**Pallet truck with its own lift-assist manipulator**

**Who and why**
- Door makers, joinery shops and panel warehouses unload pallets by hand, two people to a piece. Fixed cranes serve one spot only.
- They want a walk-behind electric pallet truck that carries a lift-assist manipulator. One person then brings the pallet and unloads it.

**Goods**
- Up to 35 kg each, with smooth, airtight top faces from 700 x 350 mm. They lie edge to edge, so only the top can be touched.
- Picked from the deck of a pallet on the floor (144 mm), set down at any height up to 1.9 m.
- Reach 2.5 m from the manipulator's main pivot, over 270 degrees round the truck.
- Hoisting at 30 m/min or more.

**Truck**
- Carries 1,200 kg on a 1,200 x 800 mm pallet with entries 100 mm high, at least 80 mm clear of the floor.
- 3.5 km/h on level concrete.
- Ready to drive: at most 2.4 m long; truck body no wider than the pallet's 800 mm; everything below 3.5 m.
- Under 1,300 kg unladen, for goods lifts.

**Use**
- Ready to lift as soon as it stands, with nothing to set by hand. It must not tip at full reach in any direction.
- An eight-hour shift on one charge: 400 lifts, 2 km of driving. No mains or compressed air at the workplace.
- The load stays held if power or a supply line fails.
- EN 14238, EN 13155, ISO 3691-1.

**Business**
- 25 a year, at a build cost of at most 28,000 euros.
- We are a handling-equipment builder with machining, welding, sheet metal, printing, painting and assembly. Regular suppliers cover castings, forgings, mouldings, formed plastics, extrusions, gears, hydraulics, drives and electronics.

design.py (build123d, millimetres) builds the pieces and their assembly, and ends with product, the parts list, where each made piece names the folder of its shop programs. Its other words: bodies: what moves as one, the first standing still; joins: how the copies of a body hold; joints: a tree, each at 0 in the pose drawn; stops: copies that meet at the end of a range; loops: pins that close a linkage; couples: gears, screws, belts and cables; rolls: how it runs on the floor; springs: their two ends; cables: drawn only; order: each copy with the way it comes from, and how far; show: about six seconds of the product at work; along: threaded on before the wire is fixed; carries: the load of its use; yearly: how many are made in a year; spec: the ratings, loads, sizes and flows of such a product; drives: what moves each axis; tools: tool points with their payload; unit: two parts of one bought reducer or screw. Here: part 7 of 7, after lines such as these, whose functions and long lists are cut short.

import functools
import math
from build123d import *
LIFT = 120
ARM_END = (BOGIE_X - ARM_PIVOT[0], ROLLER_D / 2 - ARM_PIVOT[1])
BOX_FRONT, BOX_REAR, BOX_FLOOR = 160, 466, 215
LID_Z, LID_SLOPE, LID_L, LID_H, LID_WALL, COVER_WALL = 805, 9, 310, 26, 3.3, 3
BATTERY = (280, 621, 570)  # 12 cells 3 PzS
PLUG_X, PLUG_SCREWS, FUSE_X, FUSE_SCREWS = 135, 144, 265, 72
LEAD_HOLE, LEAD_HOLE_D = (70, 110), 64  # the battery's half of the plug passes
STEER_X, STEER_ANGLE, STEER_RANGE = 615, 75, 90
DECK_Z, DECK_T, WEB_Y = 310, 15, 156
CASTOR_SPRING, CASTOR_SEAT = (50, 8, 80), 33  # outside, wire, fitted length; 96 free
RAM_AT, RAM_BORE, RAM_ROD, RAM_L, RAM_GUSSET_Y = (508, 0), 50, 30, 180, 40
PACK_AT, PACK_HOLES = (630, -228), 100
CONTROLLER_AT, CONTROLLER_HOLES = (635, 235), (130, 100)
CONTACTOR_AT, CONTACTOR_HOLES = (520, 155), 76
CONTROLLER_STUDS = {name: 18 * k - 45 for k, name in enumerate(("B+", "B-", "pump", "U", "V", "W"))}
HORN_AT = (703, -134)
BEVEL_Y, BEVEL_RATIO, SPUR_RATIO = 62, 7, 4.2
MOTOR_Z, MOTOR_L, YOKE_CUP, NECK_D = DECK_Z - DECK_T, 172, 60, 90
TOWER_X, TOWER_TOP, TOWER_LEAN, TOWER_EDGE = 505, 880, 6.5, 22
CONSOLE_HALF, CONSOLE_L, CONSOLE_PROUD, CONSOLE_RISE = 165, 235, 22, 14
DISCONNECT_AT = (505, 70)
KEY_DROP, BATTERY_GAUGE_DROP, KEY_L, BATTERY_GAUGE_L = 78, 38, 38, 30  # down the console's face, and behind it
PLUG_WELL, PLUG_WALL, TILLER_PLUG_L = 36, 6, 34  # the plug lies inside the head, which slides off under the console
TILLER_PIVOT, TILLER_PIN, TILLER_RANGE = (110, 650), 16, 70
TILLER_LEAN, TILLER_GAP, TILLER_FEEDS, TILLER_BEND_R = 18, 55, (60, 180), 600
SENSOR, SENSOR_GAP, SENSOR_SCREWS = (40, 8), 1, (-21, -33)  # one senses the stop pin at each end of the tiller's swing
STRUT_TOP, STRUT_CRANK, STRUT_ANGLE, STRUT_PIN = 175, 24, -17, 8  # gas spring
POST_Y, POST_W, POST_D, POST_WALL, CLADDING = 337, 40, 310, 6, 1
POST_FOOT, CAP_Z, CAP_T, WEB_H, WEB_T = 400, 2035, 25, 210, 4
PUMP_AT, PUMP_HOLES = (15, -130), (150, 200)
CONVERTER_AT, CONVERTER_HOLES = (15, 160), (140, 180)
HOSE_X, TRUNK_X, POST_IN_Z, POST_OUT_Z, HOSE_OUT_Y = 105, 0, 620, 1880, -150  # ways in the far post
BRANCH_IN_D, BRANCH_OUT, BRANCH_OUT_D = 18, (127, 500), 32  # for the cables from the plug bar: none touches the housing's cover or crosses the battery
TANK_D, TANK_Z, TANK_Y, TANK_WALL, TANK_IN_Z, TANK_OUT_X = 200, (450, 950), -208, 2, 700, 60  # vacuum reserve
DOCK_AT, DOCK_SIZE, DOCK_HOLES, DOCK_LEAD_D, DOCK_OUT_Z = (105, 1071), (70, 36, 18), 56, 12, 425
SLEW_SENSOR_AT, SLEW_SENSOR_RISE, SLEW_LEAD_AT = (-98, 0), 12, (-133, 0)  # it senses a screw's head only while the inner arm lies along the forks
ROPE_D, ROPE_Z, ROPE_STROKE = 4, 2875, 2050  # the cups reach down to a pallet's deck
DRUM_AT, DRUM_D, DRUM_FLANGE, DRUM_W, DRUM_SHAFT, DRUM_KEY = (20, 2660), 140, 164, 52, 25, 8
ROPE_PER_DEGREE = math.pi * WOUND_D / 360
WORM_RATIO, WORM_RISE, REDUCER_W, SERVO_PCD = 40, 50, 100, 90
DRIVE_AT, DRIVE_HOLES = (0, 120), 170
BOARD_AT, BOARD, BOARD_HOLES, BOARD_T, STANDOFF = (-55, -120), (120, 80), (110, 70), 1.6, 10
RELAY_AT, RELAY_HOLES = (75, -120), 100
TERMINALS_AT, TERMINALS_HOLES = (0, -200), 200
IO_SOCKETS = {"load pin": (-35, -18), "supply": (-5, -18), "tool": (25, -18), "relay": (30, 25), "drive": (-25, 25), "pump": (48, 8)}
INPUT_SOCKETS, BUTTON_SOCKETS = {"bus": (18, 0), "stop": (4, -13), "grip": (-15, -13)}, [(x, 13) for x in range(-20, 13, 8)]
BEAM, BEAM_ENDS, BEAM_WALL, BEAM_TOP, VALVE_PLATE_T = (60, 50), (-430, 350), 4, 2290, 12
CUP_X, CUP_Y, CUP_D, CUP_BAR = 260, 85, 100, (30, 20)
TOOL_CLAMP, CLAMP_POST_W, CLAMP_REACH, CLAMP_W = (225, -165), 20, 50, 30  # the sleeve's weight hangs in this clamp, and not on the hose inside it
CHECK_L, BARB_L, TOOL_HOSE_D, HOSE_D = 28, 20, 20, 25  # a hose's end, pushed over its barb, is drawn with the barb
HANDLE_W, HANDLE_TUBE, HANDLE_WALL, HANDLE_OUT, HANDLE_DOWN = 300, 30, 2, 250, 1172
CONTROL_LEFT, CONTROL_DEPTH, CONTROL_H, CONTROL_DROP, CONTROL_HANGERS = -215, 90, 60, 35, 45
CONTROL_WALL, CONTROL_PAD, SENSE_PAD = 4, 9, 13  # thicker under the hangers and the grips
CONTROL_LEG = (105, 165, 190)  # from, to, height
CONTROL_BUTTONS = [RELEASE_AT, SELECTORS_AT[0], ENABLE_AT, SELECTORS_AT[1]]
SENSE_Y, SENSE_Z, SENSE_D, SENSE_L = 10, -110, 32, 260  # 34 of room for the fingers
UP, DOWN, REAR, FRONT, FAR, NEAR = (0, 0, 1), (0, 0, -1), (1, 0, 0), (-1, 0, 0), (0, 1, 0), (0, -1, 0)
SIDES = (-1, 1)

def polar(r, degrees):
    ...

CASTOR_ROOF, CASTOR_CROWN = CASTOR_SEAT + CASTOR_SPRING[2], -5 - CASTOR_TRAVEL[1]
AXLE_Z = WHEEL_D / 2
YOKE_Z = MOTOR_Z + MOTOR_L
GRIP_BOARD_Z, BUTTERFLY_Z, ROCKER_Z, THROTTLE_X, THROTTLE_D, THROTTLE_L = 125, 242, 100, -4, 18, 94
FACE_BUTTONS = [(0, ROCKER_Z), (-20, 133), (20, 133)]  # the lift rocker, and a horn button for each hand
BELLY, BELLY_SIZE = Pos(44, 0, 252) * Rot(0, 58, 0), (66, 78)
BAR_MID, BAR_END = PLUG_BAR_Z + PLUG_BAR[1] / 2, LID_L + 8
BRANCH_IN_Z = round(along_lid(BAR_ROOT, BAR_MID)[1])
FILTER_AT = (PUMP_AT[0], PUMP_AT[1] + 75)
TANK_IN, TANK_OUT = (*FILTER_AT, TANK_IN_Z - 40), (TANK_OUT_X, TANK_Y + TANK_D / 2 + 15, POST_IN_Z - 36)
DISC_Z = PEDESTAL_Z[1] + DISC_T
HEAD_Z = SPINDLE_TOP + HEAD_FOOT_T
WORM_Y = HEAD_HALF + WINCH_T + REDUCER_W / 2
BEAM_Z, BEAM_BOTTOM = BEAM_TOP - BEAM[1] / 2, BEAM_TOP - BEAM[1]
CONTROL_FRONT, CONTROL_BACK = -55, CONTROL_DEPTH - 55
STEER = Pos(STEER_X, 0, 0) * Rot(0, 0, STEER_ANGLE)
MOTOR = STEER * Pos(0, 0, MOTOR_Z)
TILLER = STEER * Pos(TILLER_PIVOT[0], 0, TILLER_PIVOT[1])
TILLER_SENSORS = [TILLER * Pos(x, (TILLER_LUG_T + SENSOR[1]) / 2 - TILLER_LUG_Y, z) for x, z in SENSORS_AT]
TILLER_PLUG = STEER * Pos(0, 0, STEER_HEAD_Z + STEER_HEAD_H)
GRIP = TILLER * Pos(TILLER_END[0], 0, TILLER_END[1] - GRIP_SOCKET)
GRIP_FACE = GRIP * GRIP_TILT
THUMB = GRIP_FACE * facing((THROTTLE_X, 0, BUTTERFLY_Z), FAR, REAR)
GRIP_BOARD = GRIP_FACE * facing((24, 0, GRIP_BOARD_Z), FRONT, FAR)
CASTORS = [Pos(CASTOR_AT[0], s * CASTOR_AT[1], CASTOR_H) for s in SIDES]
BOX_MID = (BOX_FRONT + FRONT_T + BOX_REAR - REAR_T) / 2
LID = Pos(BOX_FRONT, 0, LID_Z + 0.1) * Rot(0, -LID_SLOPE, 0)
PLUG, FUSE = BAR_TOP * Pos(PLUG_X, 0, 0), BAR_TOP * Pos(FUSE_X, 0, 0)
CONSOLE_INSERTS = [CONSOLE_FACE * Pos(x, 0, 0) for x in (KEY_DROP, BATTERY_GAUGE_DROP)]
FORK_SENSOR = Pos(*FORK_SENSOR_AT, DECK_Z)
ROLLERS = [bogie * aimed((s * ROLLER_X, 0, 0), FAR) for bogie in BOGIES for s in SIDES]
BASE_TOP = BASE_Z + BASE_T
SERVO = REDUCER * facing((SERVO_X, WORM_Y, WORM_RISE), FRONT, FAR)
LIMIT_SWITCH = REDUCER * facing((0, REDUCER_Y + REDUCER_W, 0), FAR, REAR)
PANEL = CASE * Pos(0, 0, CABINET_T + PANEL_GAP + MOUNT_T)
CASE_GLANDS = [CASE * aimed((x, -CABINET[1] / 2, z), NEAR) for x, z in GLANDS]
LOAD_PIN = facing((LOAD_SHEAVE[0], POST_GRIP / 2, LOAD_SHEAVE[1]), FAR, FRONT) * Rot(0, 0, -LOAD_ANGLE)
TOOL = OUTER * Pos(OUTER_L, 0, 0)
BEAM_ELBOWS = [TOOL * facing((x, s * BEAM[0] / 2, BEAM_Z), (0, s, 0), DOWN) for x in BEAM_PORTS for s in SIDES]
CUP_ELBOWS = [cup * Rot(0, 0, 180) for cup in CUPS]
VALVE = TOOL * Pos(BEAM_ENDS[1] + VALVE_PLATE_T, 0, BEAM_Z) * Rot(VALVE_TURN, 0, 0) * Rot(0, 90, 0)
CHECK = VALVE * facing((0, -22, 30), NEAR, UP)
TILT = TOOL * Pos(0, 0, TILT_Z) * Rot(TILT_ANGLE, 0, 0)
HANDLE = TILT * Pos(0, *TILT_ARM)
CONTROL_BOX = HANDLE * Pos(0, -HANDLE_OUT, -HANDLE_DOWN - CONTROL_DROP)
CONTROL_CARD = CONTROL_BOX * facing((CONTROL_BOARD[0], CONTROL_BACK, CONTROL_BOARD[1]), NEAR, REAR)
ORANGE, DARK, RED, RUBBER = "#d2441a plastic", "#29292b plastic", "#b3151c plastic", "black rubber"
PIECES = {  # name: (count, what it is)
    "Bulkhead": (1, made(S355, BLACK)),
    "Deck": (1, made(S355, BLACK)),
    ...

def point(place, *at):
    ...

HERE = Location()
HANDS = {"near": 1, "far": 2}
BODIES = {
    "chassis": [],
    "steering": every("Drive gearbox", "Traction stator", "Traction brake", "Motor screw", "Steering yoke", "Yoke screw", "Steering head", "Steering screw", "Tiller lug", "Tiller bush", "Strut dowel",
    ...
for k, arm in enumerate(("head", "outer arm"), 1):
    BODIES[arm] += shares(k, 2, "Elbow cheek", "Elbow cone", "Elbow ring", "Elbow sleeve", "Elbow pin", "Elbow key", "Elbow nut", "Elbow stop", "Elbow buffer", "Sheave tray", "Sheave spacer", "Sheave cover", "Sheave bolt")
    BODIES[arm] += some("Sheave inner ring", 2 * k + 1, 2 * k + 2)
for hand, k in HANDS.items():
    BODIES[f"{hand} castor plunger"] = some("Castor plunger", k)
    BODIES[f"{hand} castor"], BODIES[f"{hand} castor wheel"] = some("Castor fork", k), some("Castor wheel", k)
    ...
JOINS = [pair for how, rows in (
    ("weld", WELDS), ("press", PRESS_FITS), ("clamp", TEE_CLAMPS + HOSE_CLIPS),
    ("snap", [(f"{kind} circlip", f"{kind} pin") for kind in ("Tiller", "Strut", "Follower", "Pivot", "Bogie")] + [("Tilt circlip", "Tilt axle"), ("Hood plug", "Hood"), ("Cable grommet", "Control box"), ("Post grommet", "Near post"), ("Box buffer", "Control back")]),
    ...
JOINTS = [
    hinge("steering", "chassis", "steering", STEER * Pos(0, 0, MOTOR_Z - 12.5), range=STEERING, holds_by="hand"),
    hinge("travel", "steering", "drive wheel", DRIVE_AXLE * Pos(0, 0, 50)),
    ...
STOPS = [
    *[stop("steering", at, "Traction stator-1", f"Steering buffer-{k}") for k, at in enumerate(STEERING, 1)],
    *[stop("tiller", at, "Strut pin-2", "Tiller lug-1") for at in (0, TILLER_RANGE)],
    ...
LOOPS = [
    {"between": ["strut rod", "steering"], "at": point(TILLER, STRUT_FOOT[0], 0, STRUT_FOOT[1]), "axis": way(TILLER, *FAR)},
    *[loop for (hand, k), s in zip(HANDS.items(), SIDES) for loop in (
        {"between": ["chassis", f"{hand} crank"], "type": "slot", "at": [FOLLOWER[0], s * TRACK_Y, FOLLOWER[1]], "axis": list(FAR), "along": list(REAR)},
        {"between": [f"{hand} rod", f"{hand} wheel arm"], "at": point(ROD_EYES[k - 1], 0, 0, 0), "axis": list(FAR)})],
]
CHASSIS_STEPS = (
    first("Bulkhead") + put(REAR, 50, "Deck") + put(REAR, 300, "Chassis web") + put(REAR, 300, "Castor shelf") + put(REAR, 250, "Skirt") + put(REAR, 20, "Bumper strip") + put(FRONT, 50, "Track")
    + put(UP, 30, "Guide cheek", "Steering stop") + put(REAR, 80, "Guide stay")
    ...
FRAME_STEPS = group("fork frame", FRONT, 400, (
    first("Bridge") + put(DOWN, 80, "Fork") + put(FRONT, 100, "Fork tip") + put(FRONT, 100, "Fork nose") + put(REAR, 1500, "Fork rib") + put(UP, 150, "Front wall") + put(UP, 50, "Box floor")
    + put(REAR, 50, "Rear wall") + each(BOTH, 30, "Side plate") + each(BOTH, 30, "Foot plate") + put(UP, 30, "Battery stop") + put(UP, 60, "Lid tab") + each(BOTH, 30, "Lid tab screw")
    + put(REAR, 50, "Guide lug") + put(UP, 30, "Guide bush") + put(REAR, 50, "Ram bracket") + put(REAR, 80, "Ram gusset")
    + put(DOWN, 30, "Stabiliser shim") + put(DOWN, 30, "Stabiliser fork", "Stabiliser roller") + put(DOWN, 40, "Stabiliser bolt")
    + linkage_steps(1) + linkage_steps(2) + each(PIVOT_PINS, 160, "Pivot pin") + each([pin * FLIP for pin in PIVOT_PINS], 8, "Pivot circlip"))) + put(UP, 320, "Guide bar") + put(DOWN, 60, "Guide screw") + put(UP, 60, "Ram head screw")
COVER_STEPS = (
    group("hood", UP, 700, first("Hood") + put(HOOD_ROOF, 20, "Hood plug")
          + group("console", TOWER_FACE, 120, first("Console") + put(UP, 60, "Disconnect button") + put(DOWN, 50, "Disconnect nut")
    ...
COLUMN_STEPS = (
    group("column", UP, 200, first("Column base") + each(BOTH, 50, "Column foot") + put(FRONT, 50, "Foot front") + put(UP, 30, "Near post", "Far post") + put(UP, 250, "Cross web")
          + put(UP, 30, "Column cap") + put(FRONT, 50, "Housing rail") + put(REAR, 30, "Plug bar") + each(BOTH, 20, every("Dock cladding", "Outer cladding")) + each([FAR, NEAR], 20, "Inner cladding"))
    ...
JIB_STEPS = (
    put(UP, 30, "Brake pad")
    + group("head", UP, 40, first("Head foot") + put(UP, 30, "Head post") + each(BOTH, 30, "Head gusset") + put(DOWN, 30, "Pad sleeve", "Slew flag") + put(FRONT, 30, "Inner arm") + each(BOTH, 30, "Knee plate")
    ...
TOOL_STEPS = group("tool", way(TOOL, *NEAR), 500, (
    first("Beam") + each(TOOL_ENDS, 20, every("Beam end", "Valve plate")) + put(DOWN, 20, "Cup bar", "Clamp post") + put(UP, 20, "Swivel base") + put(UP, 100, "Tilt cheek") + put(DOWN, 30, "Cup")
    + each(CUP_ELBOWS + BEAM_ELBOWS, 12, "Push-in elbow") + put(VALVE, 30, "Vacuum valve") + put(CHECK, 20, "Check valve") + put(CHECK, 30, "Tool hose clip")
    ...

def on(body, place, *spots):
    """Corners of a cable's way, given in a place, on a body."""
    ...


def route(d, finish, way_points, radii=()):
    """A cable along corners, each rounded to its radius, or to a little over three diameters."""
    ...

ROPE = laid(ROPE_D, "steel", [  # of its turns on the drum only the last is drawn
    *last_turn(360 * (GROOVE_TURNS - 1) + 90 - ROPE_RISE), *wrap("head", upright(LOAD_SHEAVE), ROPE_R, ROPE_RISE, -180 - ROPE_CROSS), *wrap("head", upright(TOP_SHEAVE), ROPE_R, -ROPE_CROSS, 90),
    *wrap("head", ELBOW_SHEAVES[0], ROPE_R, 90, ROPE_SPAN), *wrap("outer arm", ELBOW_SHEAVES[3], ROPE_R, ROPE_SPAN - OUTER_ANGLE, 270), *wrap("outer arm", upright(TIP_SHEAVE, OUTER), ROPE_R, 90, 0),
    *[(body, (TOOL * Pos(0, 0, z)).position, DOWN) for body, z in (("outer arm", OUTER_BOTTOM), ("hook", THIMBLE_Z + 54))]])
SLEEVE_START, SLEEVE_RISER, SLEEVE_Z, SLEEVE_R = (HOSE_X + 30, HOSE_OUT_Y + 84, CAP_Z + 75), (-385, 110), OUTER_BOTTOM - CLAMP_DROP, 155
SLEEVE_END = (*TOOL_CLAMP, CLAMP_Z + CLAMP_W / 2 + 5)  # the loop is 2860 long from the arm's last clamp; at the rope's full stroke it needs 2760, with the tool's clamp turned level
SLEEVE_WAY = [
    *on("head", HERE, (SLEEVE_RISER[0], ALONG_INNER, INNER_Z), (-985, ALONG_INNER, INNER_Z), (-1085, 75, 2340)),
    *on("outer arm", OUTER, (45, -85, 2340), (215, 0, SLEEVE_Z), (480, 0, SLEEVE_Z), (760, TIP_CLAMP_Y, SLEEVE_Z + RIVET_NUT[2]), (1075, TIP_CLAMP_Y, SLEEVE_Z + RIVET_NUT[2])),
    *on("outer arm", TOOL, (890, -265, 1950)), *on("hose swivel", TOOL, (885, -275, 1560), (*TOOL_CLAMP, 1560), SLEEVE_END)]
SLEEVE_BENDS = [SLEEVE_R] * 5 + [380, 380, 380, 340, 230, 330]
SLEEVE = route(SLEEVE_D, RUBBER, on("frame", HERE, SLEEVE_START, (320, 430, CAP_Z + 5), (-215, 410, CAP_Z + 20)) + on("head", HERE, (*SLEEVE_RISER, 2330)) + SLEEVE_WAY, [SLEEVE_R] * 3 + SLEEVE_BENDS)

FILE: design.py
HOSES = [
    route(HOSE_D, RUBBER, on("frame", HERE, (*FILTER_AT, BASE_TOP + 315), TANK_IN)),
    route(HOSE_D, RUBBER, on("frame", HERE, TANK_OUT, (TANK_OUT_X, -40, POST_IN_Z - 36), (HOSE_X, 180, POST_IN_Z - 36), (HOSE_X, POST_Y, POST_IN_Z - 36),
                         (HOSE_X, POST_Y, POST_OUT_Z + 36), (HOSE_X, HOSE_OUT_Y, POST_OUT_Z + 36), (HOSE_X, HOSE_OUT_Y, CAP_Z + 83), SLEEVE_START)),
    SLEEVE,
    route(TOOL_HOSE_D, "#c9b183 rubber", on("hose swivel", TOOL, SLEEVE_END, (*TOOL_CLAMP, SLEEVE_END[2] + 62)) + on("tool", TOOL, (TOOL_CLAMP[0] + 160, TOOL_CLAMP[1] - 60, SLEEVE_END[2] + 62))
          + on("tool", CHECK, (0, 0, CHECK_L + BARB_L + 140), (0, 0, CHECK_L + BARB_L)), [61] * 3),  # its bow lets the clamp turn level
    *[route(8, "#4a3b30 plastic", on("tool", port, (22, 0, 15), (92, 0, 15)) + on("tool", cup, (42, 0, 15), (22, 0, 15))) for port, cup in zip(BEAM_ELBOWS, CUP_ELBOWS)],
    route(10, RUBBER, on("chassis", HERE, (PACK_AT[0] - 62, PACK_AT[1], DECK_Z + 115), (522, PACK_AT[1], DECK_Z + 115), (RAM_AT[0], -210, DECK_Z + 30), (RAM_AT[0], RAM_AT[1] - 43, DECK_Z + 30)))]

# Supply rails
#   24 V, battery 300 Ah, two leads of 35 mm2, plug 160 A (the isolator), and the fuse box beside it:
#     control branch, fuse 7.5 A, 1 mm2, ahead of the contactor: through the key switch to the controller, which wakes, pulls the contactor in (0.5 A), drives the battery gauge
#     and feeds tiller and sensors from an output limited to 1 A.
#     traction branch, fuse 125 A, two leads of 35 mm2, contactor: the controller (150 A peak) feeds the traction motor (1 kW, 55 A, three leads of 16 mm2; a fourth cable
#     carries brake, 1.5 A, and speed sensor), the power pack (1.2 kW, 70 A, two leads of 16 mm2), its lowering valve (1 A) and the horn (1.5 A).
#     The tiller board reads throttle, both contacts of the lift rocker, horn buttons and reversing button, and talks to the controller.
#     The controller closes the brake when the throttle is let go, or a tiller sensor finds the tiller upright or right down.
#     balancer branch, fuse 50 A, two leads of 6 mm2: vacuum pump (370 W, 19 A, by its relay), the 24 V control rail (fuse 3 A) and the converter (18 A when it lifts 46 kg at full speed).
#   48 V, converter 1500 W, 31 A: the trunk cable feeds the servo drive (20 A, 60 A peak) and takes the control rail to the cabinet.
#     The drive feeds the servo and its brake (0.8 A) by the power cable, and reads the encoder. Each cam of the rotary limit switch bars one way, so it can drive off again.
#   24 V control: dock switch (0.3 A) and slew sensor. The IO board amplifies the load pin, switches vacuum valve (0.35 A) and pump relay (0.1 A) and reads the vacuum switch.
#     The handle board reads twist grip, hand sensor, selectors and buttons. The tank keeps the vacuum when the pump stops, the check valve on the tool when the hose fails,
#     and the gauge on the beam sounds on its own cell when the vacuum fades.
# Stops and interlocks, by the link cable from the controller through the converter's terminals to the cabinet
#   Stop button and disconnect button lie in one two-channel loop. Either opens the safety relay, which drops the contactor, takes off the winch's torque and shuts the
#   converter down; both brakes close, and the vacuum stays.
#   The winch runs only while the fork sensor finds the forks down, with the stabilisers at the floor, and a hand is on the twist grip.
#   Travel and raising the forks need, in series: the dock switch (the handle is parked on the near post, and its magnet then holds it), the slew sensor (the inner arm lies
#   along the forks), the upper cam (the rope is wound in) and under 150 N in the rope. The forks can always be lowered. A hand on the twist grip
#   frees the magnet, but only while the controller reports by the link cable that the truck stands. Once the hand lets go, the magnet holds a parked handle again.
#   At 600 N in the rope a comparator on the IO board bars hoisting, with no program in it; the truck would tip at about twice that, at full reach to the side.
#   Until the vacuum switch has made, that limit is 190 N: the bare tool can be hoisted, and no load.
#   The cups let go only while release and enable are both pressed, one with each hand, and the load is set down: above 150 N in the rope a second comparator keeps
#   the valve's coil off, whatever the program says.
CONTROLLER, CONTACTOR, CONVERTER = Pos(*CONTROLLER_AT, DECK_Z), Pos(*CONTACTOR_AT, DECK_Z), Pos(*CONVERTER_AT, BASE_TOP)
IN_BAR = LID * Pos(0, POST_Y, BAR_MID)
DRIVE, RELAY, STRIP, CARD = (PANEL * Pos(*at, 0) for at in (DRIVE_AT, RELAY_AT, TERMINALS_AT, BOARD_AT))
PLUGGED = BOARD_T + 10  # a socket's height over a board's underside
ARM_LINE = TILLER * Rot(0, -TILLER_LEAN, 0)


def plugged(body, board, socket, above, standoff=STANDOFF):
    return on(body, board, (*socket, above), (*socket, standoff + PLUGGED))


def gland(k, below, above):
    return on("head", CASE_GLANDS[k], (0, 0, below), (0, 0, -above))


def stud_lead(name, above):
    """Down on to one of the controller's power studs."""
    return on("chassis", CONTROLLER, (CONTROLLER_STUDS[name], -35, above), (CONTROLLER_STUDS[name], -35, 60))


def signal_lead(k, above):
    """Down into one of its signal sockets."""
    return on("chassis", CONTROLLER, (10 * k - 45, 32, above), (10 * k - 45, 32, 66))


def through_notch(across, up, y, z, x=490, bow=120):
    """From the fuse box's rear end down behind the bulkhead: clear of the battery's way out, in a bow that leaves the forks their lift."""
    return on("frame", FUSE, (FUSE_SCREWS / 2 - 8, across, up), (72 + across, across, up)) + over_the_hood(x, y, z, up, bow)


def over_the_hood(x, y, z, up, bow):
    return on("chassis", HERE, (x + bow, y + 16, TOWER_TOP + 40 + up), (x, y, TOWER_TOP + 40 + up), (x, y, z))


def down_the_post(across, up, x, terminal):
    """Through the plug bar and down the far post to the converter's terminals."""
    return (on("frame", HERE, (x, POST_Y + across, BRANCH_IN_Z + up - (POST_D / 2 - x) * math.tan(math.radians(LID_SLOPE))), (x, POST_Y + across, BRANCH_OUT[1] - 8), (x, 255, BRANCH_OUT[1] - 8))
            + on("frame", CONVERTER, (terminal, 72, 220), (terminal, 72, 105)))


def behind_motor(x, z):
    return on("chassis", HERE, (x, -70, z), (x, 120, z))


def up_the_post(x, start):
    """From the converter's terminals up the far post."""
    return on("frame", HERE, (x, CONVERTER_AT[1] + 72, start), (x, CONVERTER_AT[1] + 72, POST_IN_Z - 8), (x, POST_Y, POST_IN_Z - 8), (x, POST_Y, POST_OUT_Z + 8))


TERMINAL_Z = BASE_TOP + 105
TRUCK_CABLES = [
    *[route(11, RUBBER, on("frame", HERE, (BOX_MID + s * 45, 0, BOX_FLOOR + BATTERY[2] - 50), (BOX_MID + s * 45, 0, LID_Z - 20))
            + on("frame", LID, (LEAD_HOLE[0] + 7 * s, LEAD_HOLE[1], -22), (LEAD_HOLE[0] + 7 * s, LEAD_HOLE[1], 80), (26 + 7 * s, 205, 74))
            + on("frame", PLUG, (-109 + 7 * s, -7 * s, 23), (8 - PLUG_SCREWS / 2, -7 * s, 23))) for s in SIDES],
    *[route(11, RUBBER, on("frame", PLUG, (PLUG_SCREWS / 2 - 8, 7 * s, 23)) + on("frame", FUSE, (8 - FUSE_SCREWS / 2, 7 * s, 23))) for s in SIDES],
    route(11, RUBBER, through_notch(-14.5, 22, 188, 600) + on("chassis", CONTACTOR, (0, 16, 200), (0, 16, 85))),
    route(11, RUBBER, through_notch(-3.3, 22, 200, 500) + stud_lead("B-", 190)),
    route(4, RUBBER, through_notch(-9, 32, 194, 815, 499, 70) + on("chassis", HERE, (490, 60, 790)) + on("chassis", CONSOLE_INSERTS[0], (0, 5, -KEY_L - 16), (0, 5, -KEY_L))),
    route(11, RUBBER, on("chassis", CONTACTOR, (0, -16, 85), (0, -16, 135)) + stud_lead("B+", 135)),
    *[route(9, RUBBER, on("steering", MOTOR, (82, y, 130), (82, y, 245)) + stud_lead(phase, 230)) for phase, y in zip("UVW", (13, 0, -13))],
    route(6, RUBBER, on("steering", MOTOR, (82, 24, 110), (82, 60, 110), (90, 70, 235)) + signal_lead(6, 215)),
    *[route(9, RUBBER, stud_lead(name, z - DECK_Z)[::-1] + behind_motor(722, z)[::-1] + on("chassis", Pos(*PACK_AT, z), (75, 75, 0), (30, 30, 0))) for name, z in (("B+", 482), ("pump", 468))],
    route(5, RUBBER, on("chassis", Pos(*PACK_AT, DECK_Z + 115), (0, 75, 0), (0, 100, 0)) + behind_motor(724, 450) + signal_lead(7, 140)),
    route(4, RUBBER, on("chassis", Pos(*HORN_AT, DECK_Z), (0, 0, 30), (0, 0, 55)) + behind_motor(730, 365) + signal_lead(9, 110)),
    route(4, RUBBER, on("chassis", FORK_SENSOR, (0, 40, 6), (0, 80, 6), (70, 85, 45), (165, 90, 62)) + behind_motor(728, 374) + signal_lead(8, 122)),
    route(4, RUBBER, on("chassis", CONTACTOR, (0, 28, 50), (0, 50, 50), (20, 60, 150)) + signal_lead(4, 160)),
    route(5, RUBBER, on("chassis", HERE, (*DISCONNECT_AT, TOWER_TOP + CONSOLE_RISE - 42), (*DISCONNECT_AT, 840), (496, DISCONNECT_AT[1], 815), (496, 90, 620), (530, 150, 545)) + signal_lead(1, 200)),
    *[route(3, RUBBER, on("chassis", insert, (0, 0, -length), (0, 0, -39 - length / 4)) + on("chassis", HERE, (490, 30 + 5 * k, 770), (490, 70 + 5 * k, 660), (526, 130 + 5 * k, 550)) + signal_lead(2 + k, 190))
      for k, (insert, length) in enumerate(zip(CONSOLE_INSERTS, (KEY_L, BATTERY_GAUGE_L)))],
    route(7, RUBBER, on("steering", TILLER_PLUG, (0, 0, -TILLER_PLUG_L)) + on("steering", STEER * Pos(0, 0, YOKE_Z + YOKE_CUP - 9), (0, 0, 0), (*polar(115, 45), 0))
          + on("chassis", CONTROLLER, (-85, -10, 208), (-85, 80, 208)) + signal_lead(5, 175)),  # its loop pays out as the yoke is steered away from the controller
    route(6, RUBBER, on("steering", TILLER_PLUG, (0, 0, 4), (0, 0, 50), (39, 0, 50), (39, 0, 10))  # this bow between the lugs pays out as the tiller comes down
          + on("tiller", ARM_LINE, (-18, 0, 9), (-18, 0, STRUT_TOP - 25)) + on("tiller", GRIP, (-10, 0, -170), (0, 0, 0), (0, 0, 85))
          + plugged("tiller", GRIP_BOARD, INPUT_SOCKETS["bus"], 36, 0)),
    route(3, RUBBER, on("steering", TILLER_PLUG, (0, -7, 4), (0, -7, 20), (TILLER_PIVOT[0] - 45.7, -8, 20))
          + on("steering", TILLER_SENSORS[0], (-45.7, 0, 0), (SENSOR[1] / 2 - SENSOR[0], 0, 0))),
    route(3, RUBBER, on("steering", TILLER_PLUG, (-7, -4, 4), (-7, -4, 15)) + on("steering", TILLER_SENSORS[1], (-60, 0, 0), (SENSOR[1] / 2 - SENSOR[0], 0, 0))),
    *[route(3, RUBBER, on("tiller", start, *spots) + plugged("tiller", GRIP_BOARD, socket, 25, 0)) for start, spots, socket in (
        (THUMB, [(0, 9, -15), (0, 30, -15)], INPUT_SOCKETS["grip"]), (GRIP_FACE * BELLY, [(0, 0, -26), (0, -3, -36), (30, -6, -50)], BUTTON_SOCKETS[2]),
        *[(GRIP_FACE, [(-34, y, z), (-20, y, z)], BUTTON_SOCKETS[k]) for k, (y, z) in ((1, (-3, ROCKER_Z)), (3, (3, ROCKER_Z)), (0, FACE_BUTTONS[1]), (4, FACE_BUTTONS[2]))])]]
COLUMN_CABLES = [
    *[route(6, RUBBER, on("frame", FUSE, (FUSE_SCREWS / 2 - 8, y, 29), (80, y, 29)) + on("frame", IN_BAR, (FUSE_X + 80, y, 0), (120, y, 0), (40, 3.8, up)) + down_the_post(3.8, up, x, terminal))
      for y, up, x, terminal in ((5.4, -3.2, 129.5, 38), (11.8, 3.2, 123, 30))],
    route(8, RUBBER, signal_lead(0, 220)[::-1] + over_the_hood(490, 211, 560, 0, 88)[::-1] + on("frame", IN_BAR, (BAR_END + 22, -10, 0), (120, -10, 0), (40, -4, 0)) + down_the_post(-4, 0, 123, 48)),
    route(9, RUBBER, on("frame", CONVERTER, (-45, 72, 105), (-45, 72, 250)) + on("frame", HERE, (-50, -100, BASE_TOP + 250), (PUMP_AT[0], PUMP_AT[1] - 60, BASE_TOP + 250), (PUMP_AT[0], PUMP_AT[1] - 60, BASE_TOP + 185))),
    route(12, RUBBER, up_the_post(TRUNK_X, TERMINAL_Z) + on("frame", HERE, (0, 0, POST_OUT_Z + 8)) + on("head", HERE, (0, 0, HEAD_Z + 58)) + gland(4, 69, 50) + on("head", STRIP, (-30, 0, 40))),
    route(8, RUBBER, up_the_post(TRUNK_X + 10.5, TERMINAL_Z) + on("frame", HERE, (10.5, 0, POST_OUT_Z + 8)) + on("head", HERE, (10.5, 0, HEAD_Z + 72), (280, 0, HEAD_Z + 72)) + gland(6, 55, 75) + on("head", STRIP, (-54, 9, 110), (-54, 9, 40))),
    route(4, RUBBER, up_the_post(TRUNK_X - 10, TERMINAL_Z) + on("frame", HERE, (-20, 60, POST_OUT_Z + 8), (*SLEW_LEAD_AT, POST_OUT_Z + 8), (*SLEW_LEAD_AT, CAP_Z + 60),
                                                              (*SLEW_SENSOR_AT, CAP_Z + 95), (*SLEW_SENSOR_AT, DISC_Z + SLEW_SENSOR_RISE - 50))),
    route(5, RUBBER, on("frame", HERE, (DOCK_AT[0], -POST_Y - POST_W / 2 - CLADDING, DOCK_AT[1]), (DOCK_AT[0], -POST_Y, DOCK_AT[1]), (DOCK_AT[0], -POST_Y, DOCK_OUT_Z), (DOCK_AT[0], 150, DOCK_OUT_Z))
          + on("frame", CONVERTER, (20, 72, 220), (20, 72, 105)))]
HEAD_CABLES = [
    route(9, RUBBER, on("head", SERVO, (0, 56, 85), (0, 125, 85)) + on("head", HERE, (-55, WORM_Y, 2540), (60, 95, 2315)) + gland(5, 63, 130) + on("head", DRIVE, (15, -150, 185), (15, -50, 185), (15, -50, 142))),
    route(6, RUBBER, on("head", SERVO, (0, 48, 178), (0, 90, 178), (0, 142, 95)) + on("head", HERE, (-72, WORM_Y, 2520), (60, 75, 2325)) + gland(3, 53, 130) + on("head", DRIVE, (-15, -150, 175), (-15, 0, 175), (-15, 0, 142))),
    route(6, RUBBER, on("head", LOAD_PIN, (0, 0, 22), (0, 0, 44)) + on("head", HERE, (-225, 88, 2560), (60, 66, 2340)) + gland(0, 45, 112) + on("head", CARD, (*IO_SOCKETS["load pin"], STANDOFF + PLUGGED))),
    route(6, RUBBER, on("head", LIMIT_SWITCH, (0, 0, 50), (0, 0, 75)) + on("head", HERE, (DRUM_AT[0], 225, 2520), (100, 110, 2332)) + gland(2, 46, 120) + on("head", DRIVE, (45, -130, 175), (40, 0, 175), (15, 50, 175), (15, 50, 142))),
    route(8, RUBBER, on("head", STRIP, (6, 9, 40), (6, 9, 195)) + on("head", DRIVE, (-15, -50, 195), (-15, -50, 142))),
    route(6, RUBBER, on("head", STRIP, (66, 9, 40), (66, 9, 135)) + on("head", RELAY, (0, -25, 135), (0, -25, 110))),
    route(4, RUBBER, on("head", STRIP, (-66, 9, 40), (-66, 9, 75)) + plugged("head", CARD, IO_SOCKETS["supply"], 75)),
    route(4, RUBBER, on("head", STRIP, (-6, 9, 40), (-6, 9, 90)) + plugged("head", CARD, IO_SOCKETS["pump"], 90)),
    route(4, RUBBER, on("head", RELAY, (0, 25, 110), (0, 25, 165)) + on("head", DRIVE, (15, 0, 165), (15, 0, 142))),
    route(4, RUBBER, plugged("head", CARD, IO_SOCKETS["relay"], 130)[::-1] + on("head", RELAY, (-10, 0, 130), (-10, 0, 110))),
    route(5, RUBBER, plugged("head", CARD, IO_SOCKETS["drive"], 165)[::-1] + on("head", DRIVE, (-15, 50, 165), (-15, 50, 142)))]
INTO_SLEEVE = on("head", CARD, (*IO_SOCKETS["tool"], STANDOFF + PLUGGED)) + gland(1, 50, 112)[::-1] + on("head", HERE, (60, 85, 2328), (-330, 100, 2390), (*SLEEVE_RISER, 2450))
TOOL_CABLES = [  # the tool cable runs in the sleeve beside the hose; the valve's lead leaves it at the sleeve's end
    route(7, RUBBER, INTO_SLEEVE + SLEEVE_WAY + on("tool", TOOL, (TOOL_CLAMP[0] - 8, TOOL_CLAMP[1] + 14, 2285), (170, -60, 2345), (125, -10, 2415))
          + on("handle", TILT, (90, -90, 50)) + on("handle", HANDLE, (105, 0, 32), (122, -90, 20), (128, -HANDLE_OUT + 28, -28), (122, -HANDLE_OUT + 28, -HANDLE_DOWN + 40))
          + on("handle", CONTROL_BOX, (CONTROL_LEG[0] + 5, 22, 30), (CONTROL_LEG[0] + 5, 22, -28), (40, 6, -28)) + on("handle", CONTROL_CARD, (*INPUT_SOCKETS["bus"], STANDOFF + PLUGGED)),
          [None] * (len(INTO_SLEEVE) - 1) + SLEEVE_BENDS),
    route(4, RUBBER, on("tool", TOOL, (TOOL_CLAMP[0] + 8, TOOL_CLAMP[1] + 14, SLEEVE_END[2]), (TOOL_CLAMP[0] + 8, TOOL_CLAMP[1] + 14, 2285), (230, 0, BEAM_TOP + 8), (330, 30, BEAM_TOP + 8))
          + on("tool", VALVE, (0, 84, 30), (0, 58, 30))),
    *[route(3, RUBBER, on("handle", CONTROL_BOX, (x, CONTROL_FRONT + 42, z), (x, 2.5 * k - 3, z), *([(x + 12, 2.5 * k - 3, -30)] if z < -CONTROL_H else []), (math.copysign(40, x), 2.5 * k - 3, -31))
            + plugged("handle", CONTROL_CARD, BUTTON_SOCKETS[k], 32.5)) for k, (x, z) in zip((0, 2, 3, 4), CONTROL_BUTTONS)],
    route(3, RUBBER, on("handle", CONTROL_BOX, (0, CONTROL_FRONT + 41, -CONTROL_H / 2)) + on("handle", CONTROL_CARD, (*INPUT_SOCKETS["stop"], STANDOFF + PLUGGED))),
    route(3, RUBBER, on("handle", CONTROL_BOX, (CONTROL_LEG[0] + SENSE_PAD + 10, SENSE_Y, SENSE_Z), (153, 16, SENSE_Z), (153, 16, -38), (90, 12, -38), (50, 0, -38), (-5, 0, -40)) + on("handle", CONTROL_CARD, (*INPUT_SOCKETS["grip"], STANDOFF + PLUGGED)))]
CABLES = [ROPE, *HOSES, *TRUCK_CABLES, *COLUMN_CABLES, *HEAD_CABLES, *TOOL_CABLES]


def lifted(height):
    swing = [math.degrees(math.asin((h - ARM_END[1]) / math.hypot(*ARM_END))) for h in (0, height)]
    return {"move": {"lift": height, **{f"{hand} bogie": swing[1] - swing[0] for hand in HANDS}}, "seconds": 0.12, "steady": True}


product = {
    "name": "Electric rope balancer on a pallet truck",
    "yearly": 25,
    "pieces": {name: entry if "bought" in entry else {"folder": name.lower().replace(" ", "_"), **entry} for name, (count, entry) in PIECES.items()},
    "bodies": BODIES,
    "joins": JOINS,
    "joints": JOINTS,
    "stops": STOPS,
    "loops": LOOPS,
    "couples": [
        {"follows": "bevel shaft", "drive": "travel", "ratio": BEVEL_RATIO, "between": ["Bevel shaft-1", "Drive hub-1"], "unit": True},
        {"follows": "traction rotor", "drive": "bevel shaft", "ratio": -SPUR_RATIO, "between": ["Drive pinion-1", "Bevel shaft-1"], "unit": True},
        {"follows": "servo rotor", "drive": "drum", "ratio": WORM_RATIO, "between": ["Reducer worm-1", "Reducer output-1"], "unit": True},
        {"follows": "rope", "drive": "drum", "ratio": ROPE_PER_DEGREE, "drum": "Drum-1"}],
    "springs": [{"copy": f"Castor spring-{k}", "from": [f"{hand} castor plunger", point(CASTORS[k - 1], 0, 0, CASTOR_SEAT)], "to": ["chassis", point(CASTORS[k - 1], 0, 0, CASTOR_ROOF)]}
                for hand, k in HANDS.items()],
    "rolls": {"along": list(FRONT), "wheels": [*[[f"roller {k}", f"Roller-{k}"] for k in range(1, len(ROLLERS) + 1)], *[[f"{hand} castor wheel", f"Castor wheel-{k}"] for hand, k in HANDS.items()]]},
    "drives": [
        {"joint": "travel", "by": ["Traction stator-1", "Traction rotor-1"], "rated": 90, "peak": 240, "speed": 550, "brake": True},  # 4 km/h
        {"joint": "lift", "by": ["Ram barrel-1", "Ram rod-1"], "rated": 27500, "peak": 31400, "speed": 28, "brake": True},  # 1200 kg takes about 140 bar with the friction of guides, pins and seal, and the relief opens at 160; its brake is the check valve
        {"joint": "drum", "by": ["Servo stator-1", "Servo rotor-1"], "rated": 68, "peak": 140, "speed": 450, "brake": True}],  # 2.4 N m x 40 x 0.71; 33 m/min
    "tools": [{"on": "Beam-1", "at": point(TOOL, 0, 0, BEAM_BOTTOM - CUP_BAR[1] - 52), "payload_kg": 35}],
    "carries": [{"on": ["Fork-1", "Fork-2"], "newtons": 12000}, {"on": ["Beam-1"], "newtons": 350}],
    "cables": CABLES,
    "order": CHASSIS_STEPS + FRAME_STEPS + COVER_STEPS + COLUMN_STEPS + JIB_STEPS + TOOL_STEPS,
    "show": [
        {"move": {"tiller": 40, "steering": -STEER_ANGLE}, "seconds": 0.6},
        *[lifted(LIFT * k / 4) for k in (1, 2, 3, 4)],
        {"move": {"roll": 400, "travel": -math.degrees(400 / AXLE_Z)}, "seconds": 1},
        *[lifted(LIFT * k / 4) for k in (3, 2, 1, 0)],
        {"move": {"tiller": 0, "elbow": 100}, "seconds": 1},
        {"move": {"slew": 45, "wrist": -60, "tilt": 75, "swivel": 30}, "seconds": 1},
        {"move": {"drum": 1400, "hose swivel": 90}, "seconds": 1.2},
        {"move": {"drum": 900, "hose swivel": 55, "slew": -15, "elbow": 60, "wrist": -20}, "seconds": 1.4}],
    "spec": {"grams": 1150000,
             "flows": [{"of": "air", "bar": -0.6, "in": point(BEAM_ELBOWS[0], 18, 0, 15), "out": point(CHECK, 0, 0, CHECK_L + BARB_L - 4), "bore": 5}],  # from a cup's tube through the beam to the hose
             "volts": 24, "work": [{"drive": "drum", "by": "motor", "out": "rope", "travel": ROPE_STROKE, "newtons": 450, "rated": 68000}]},
}
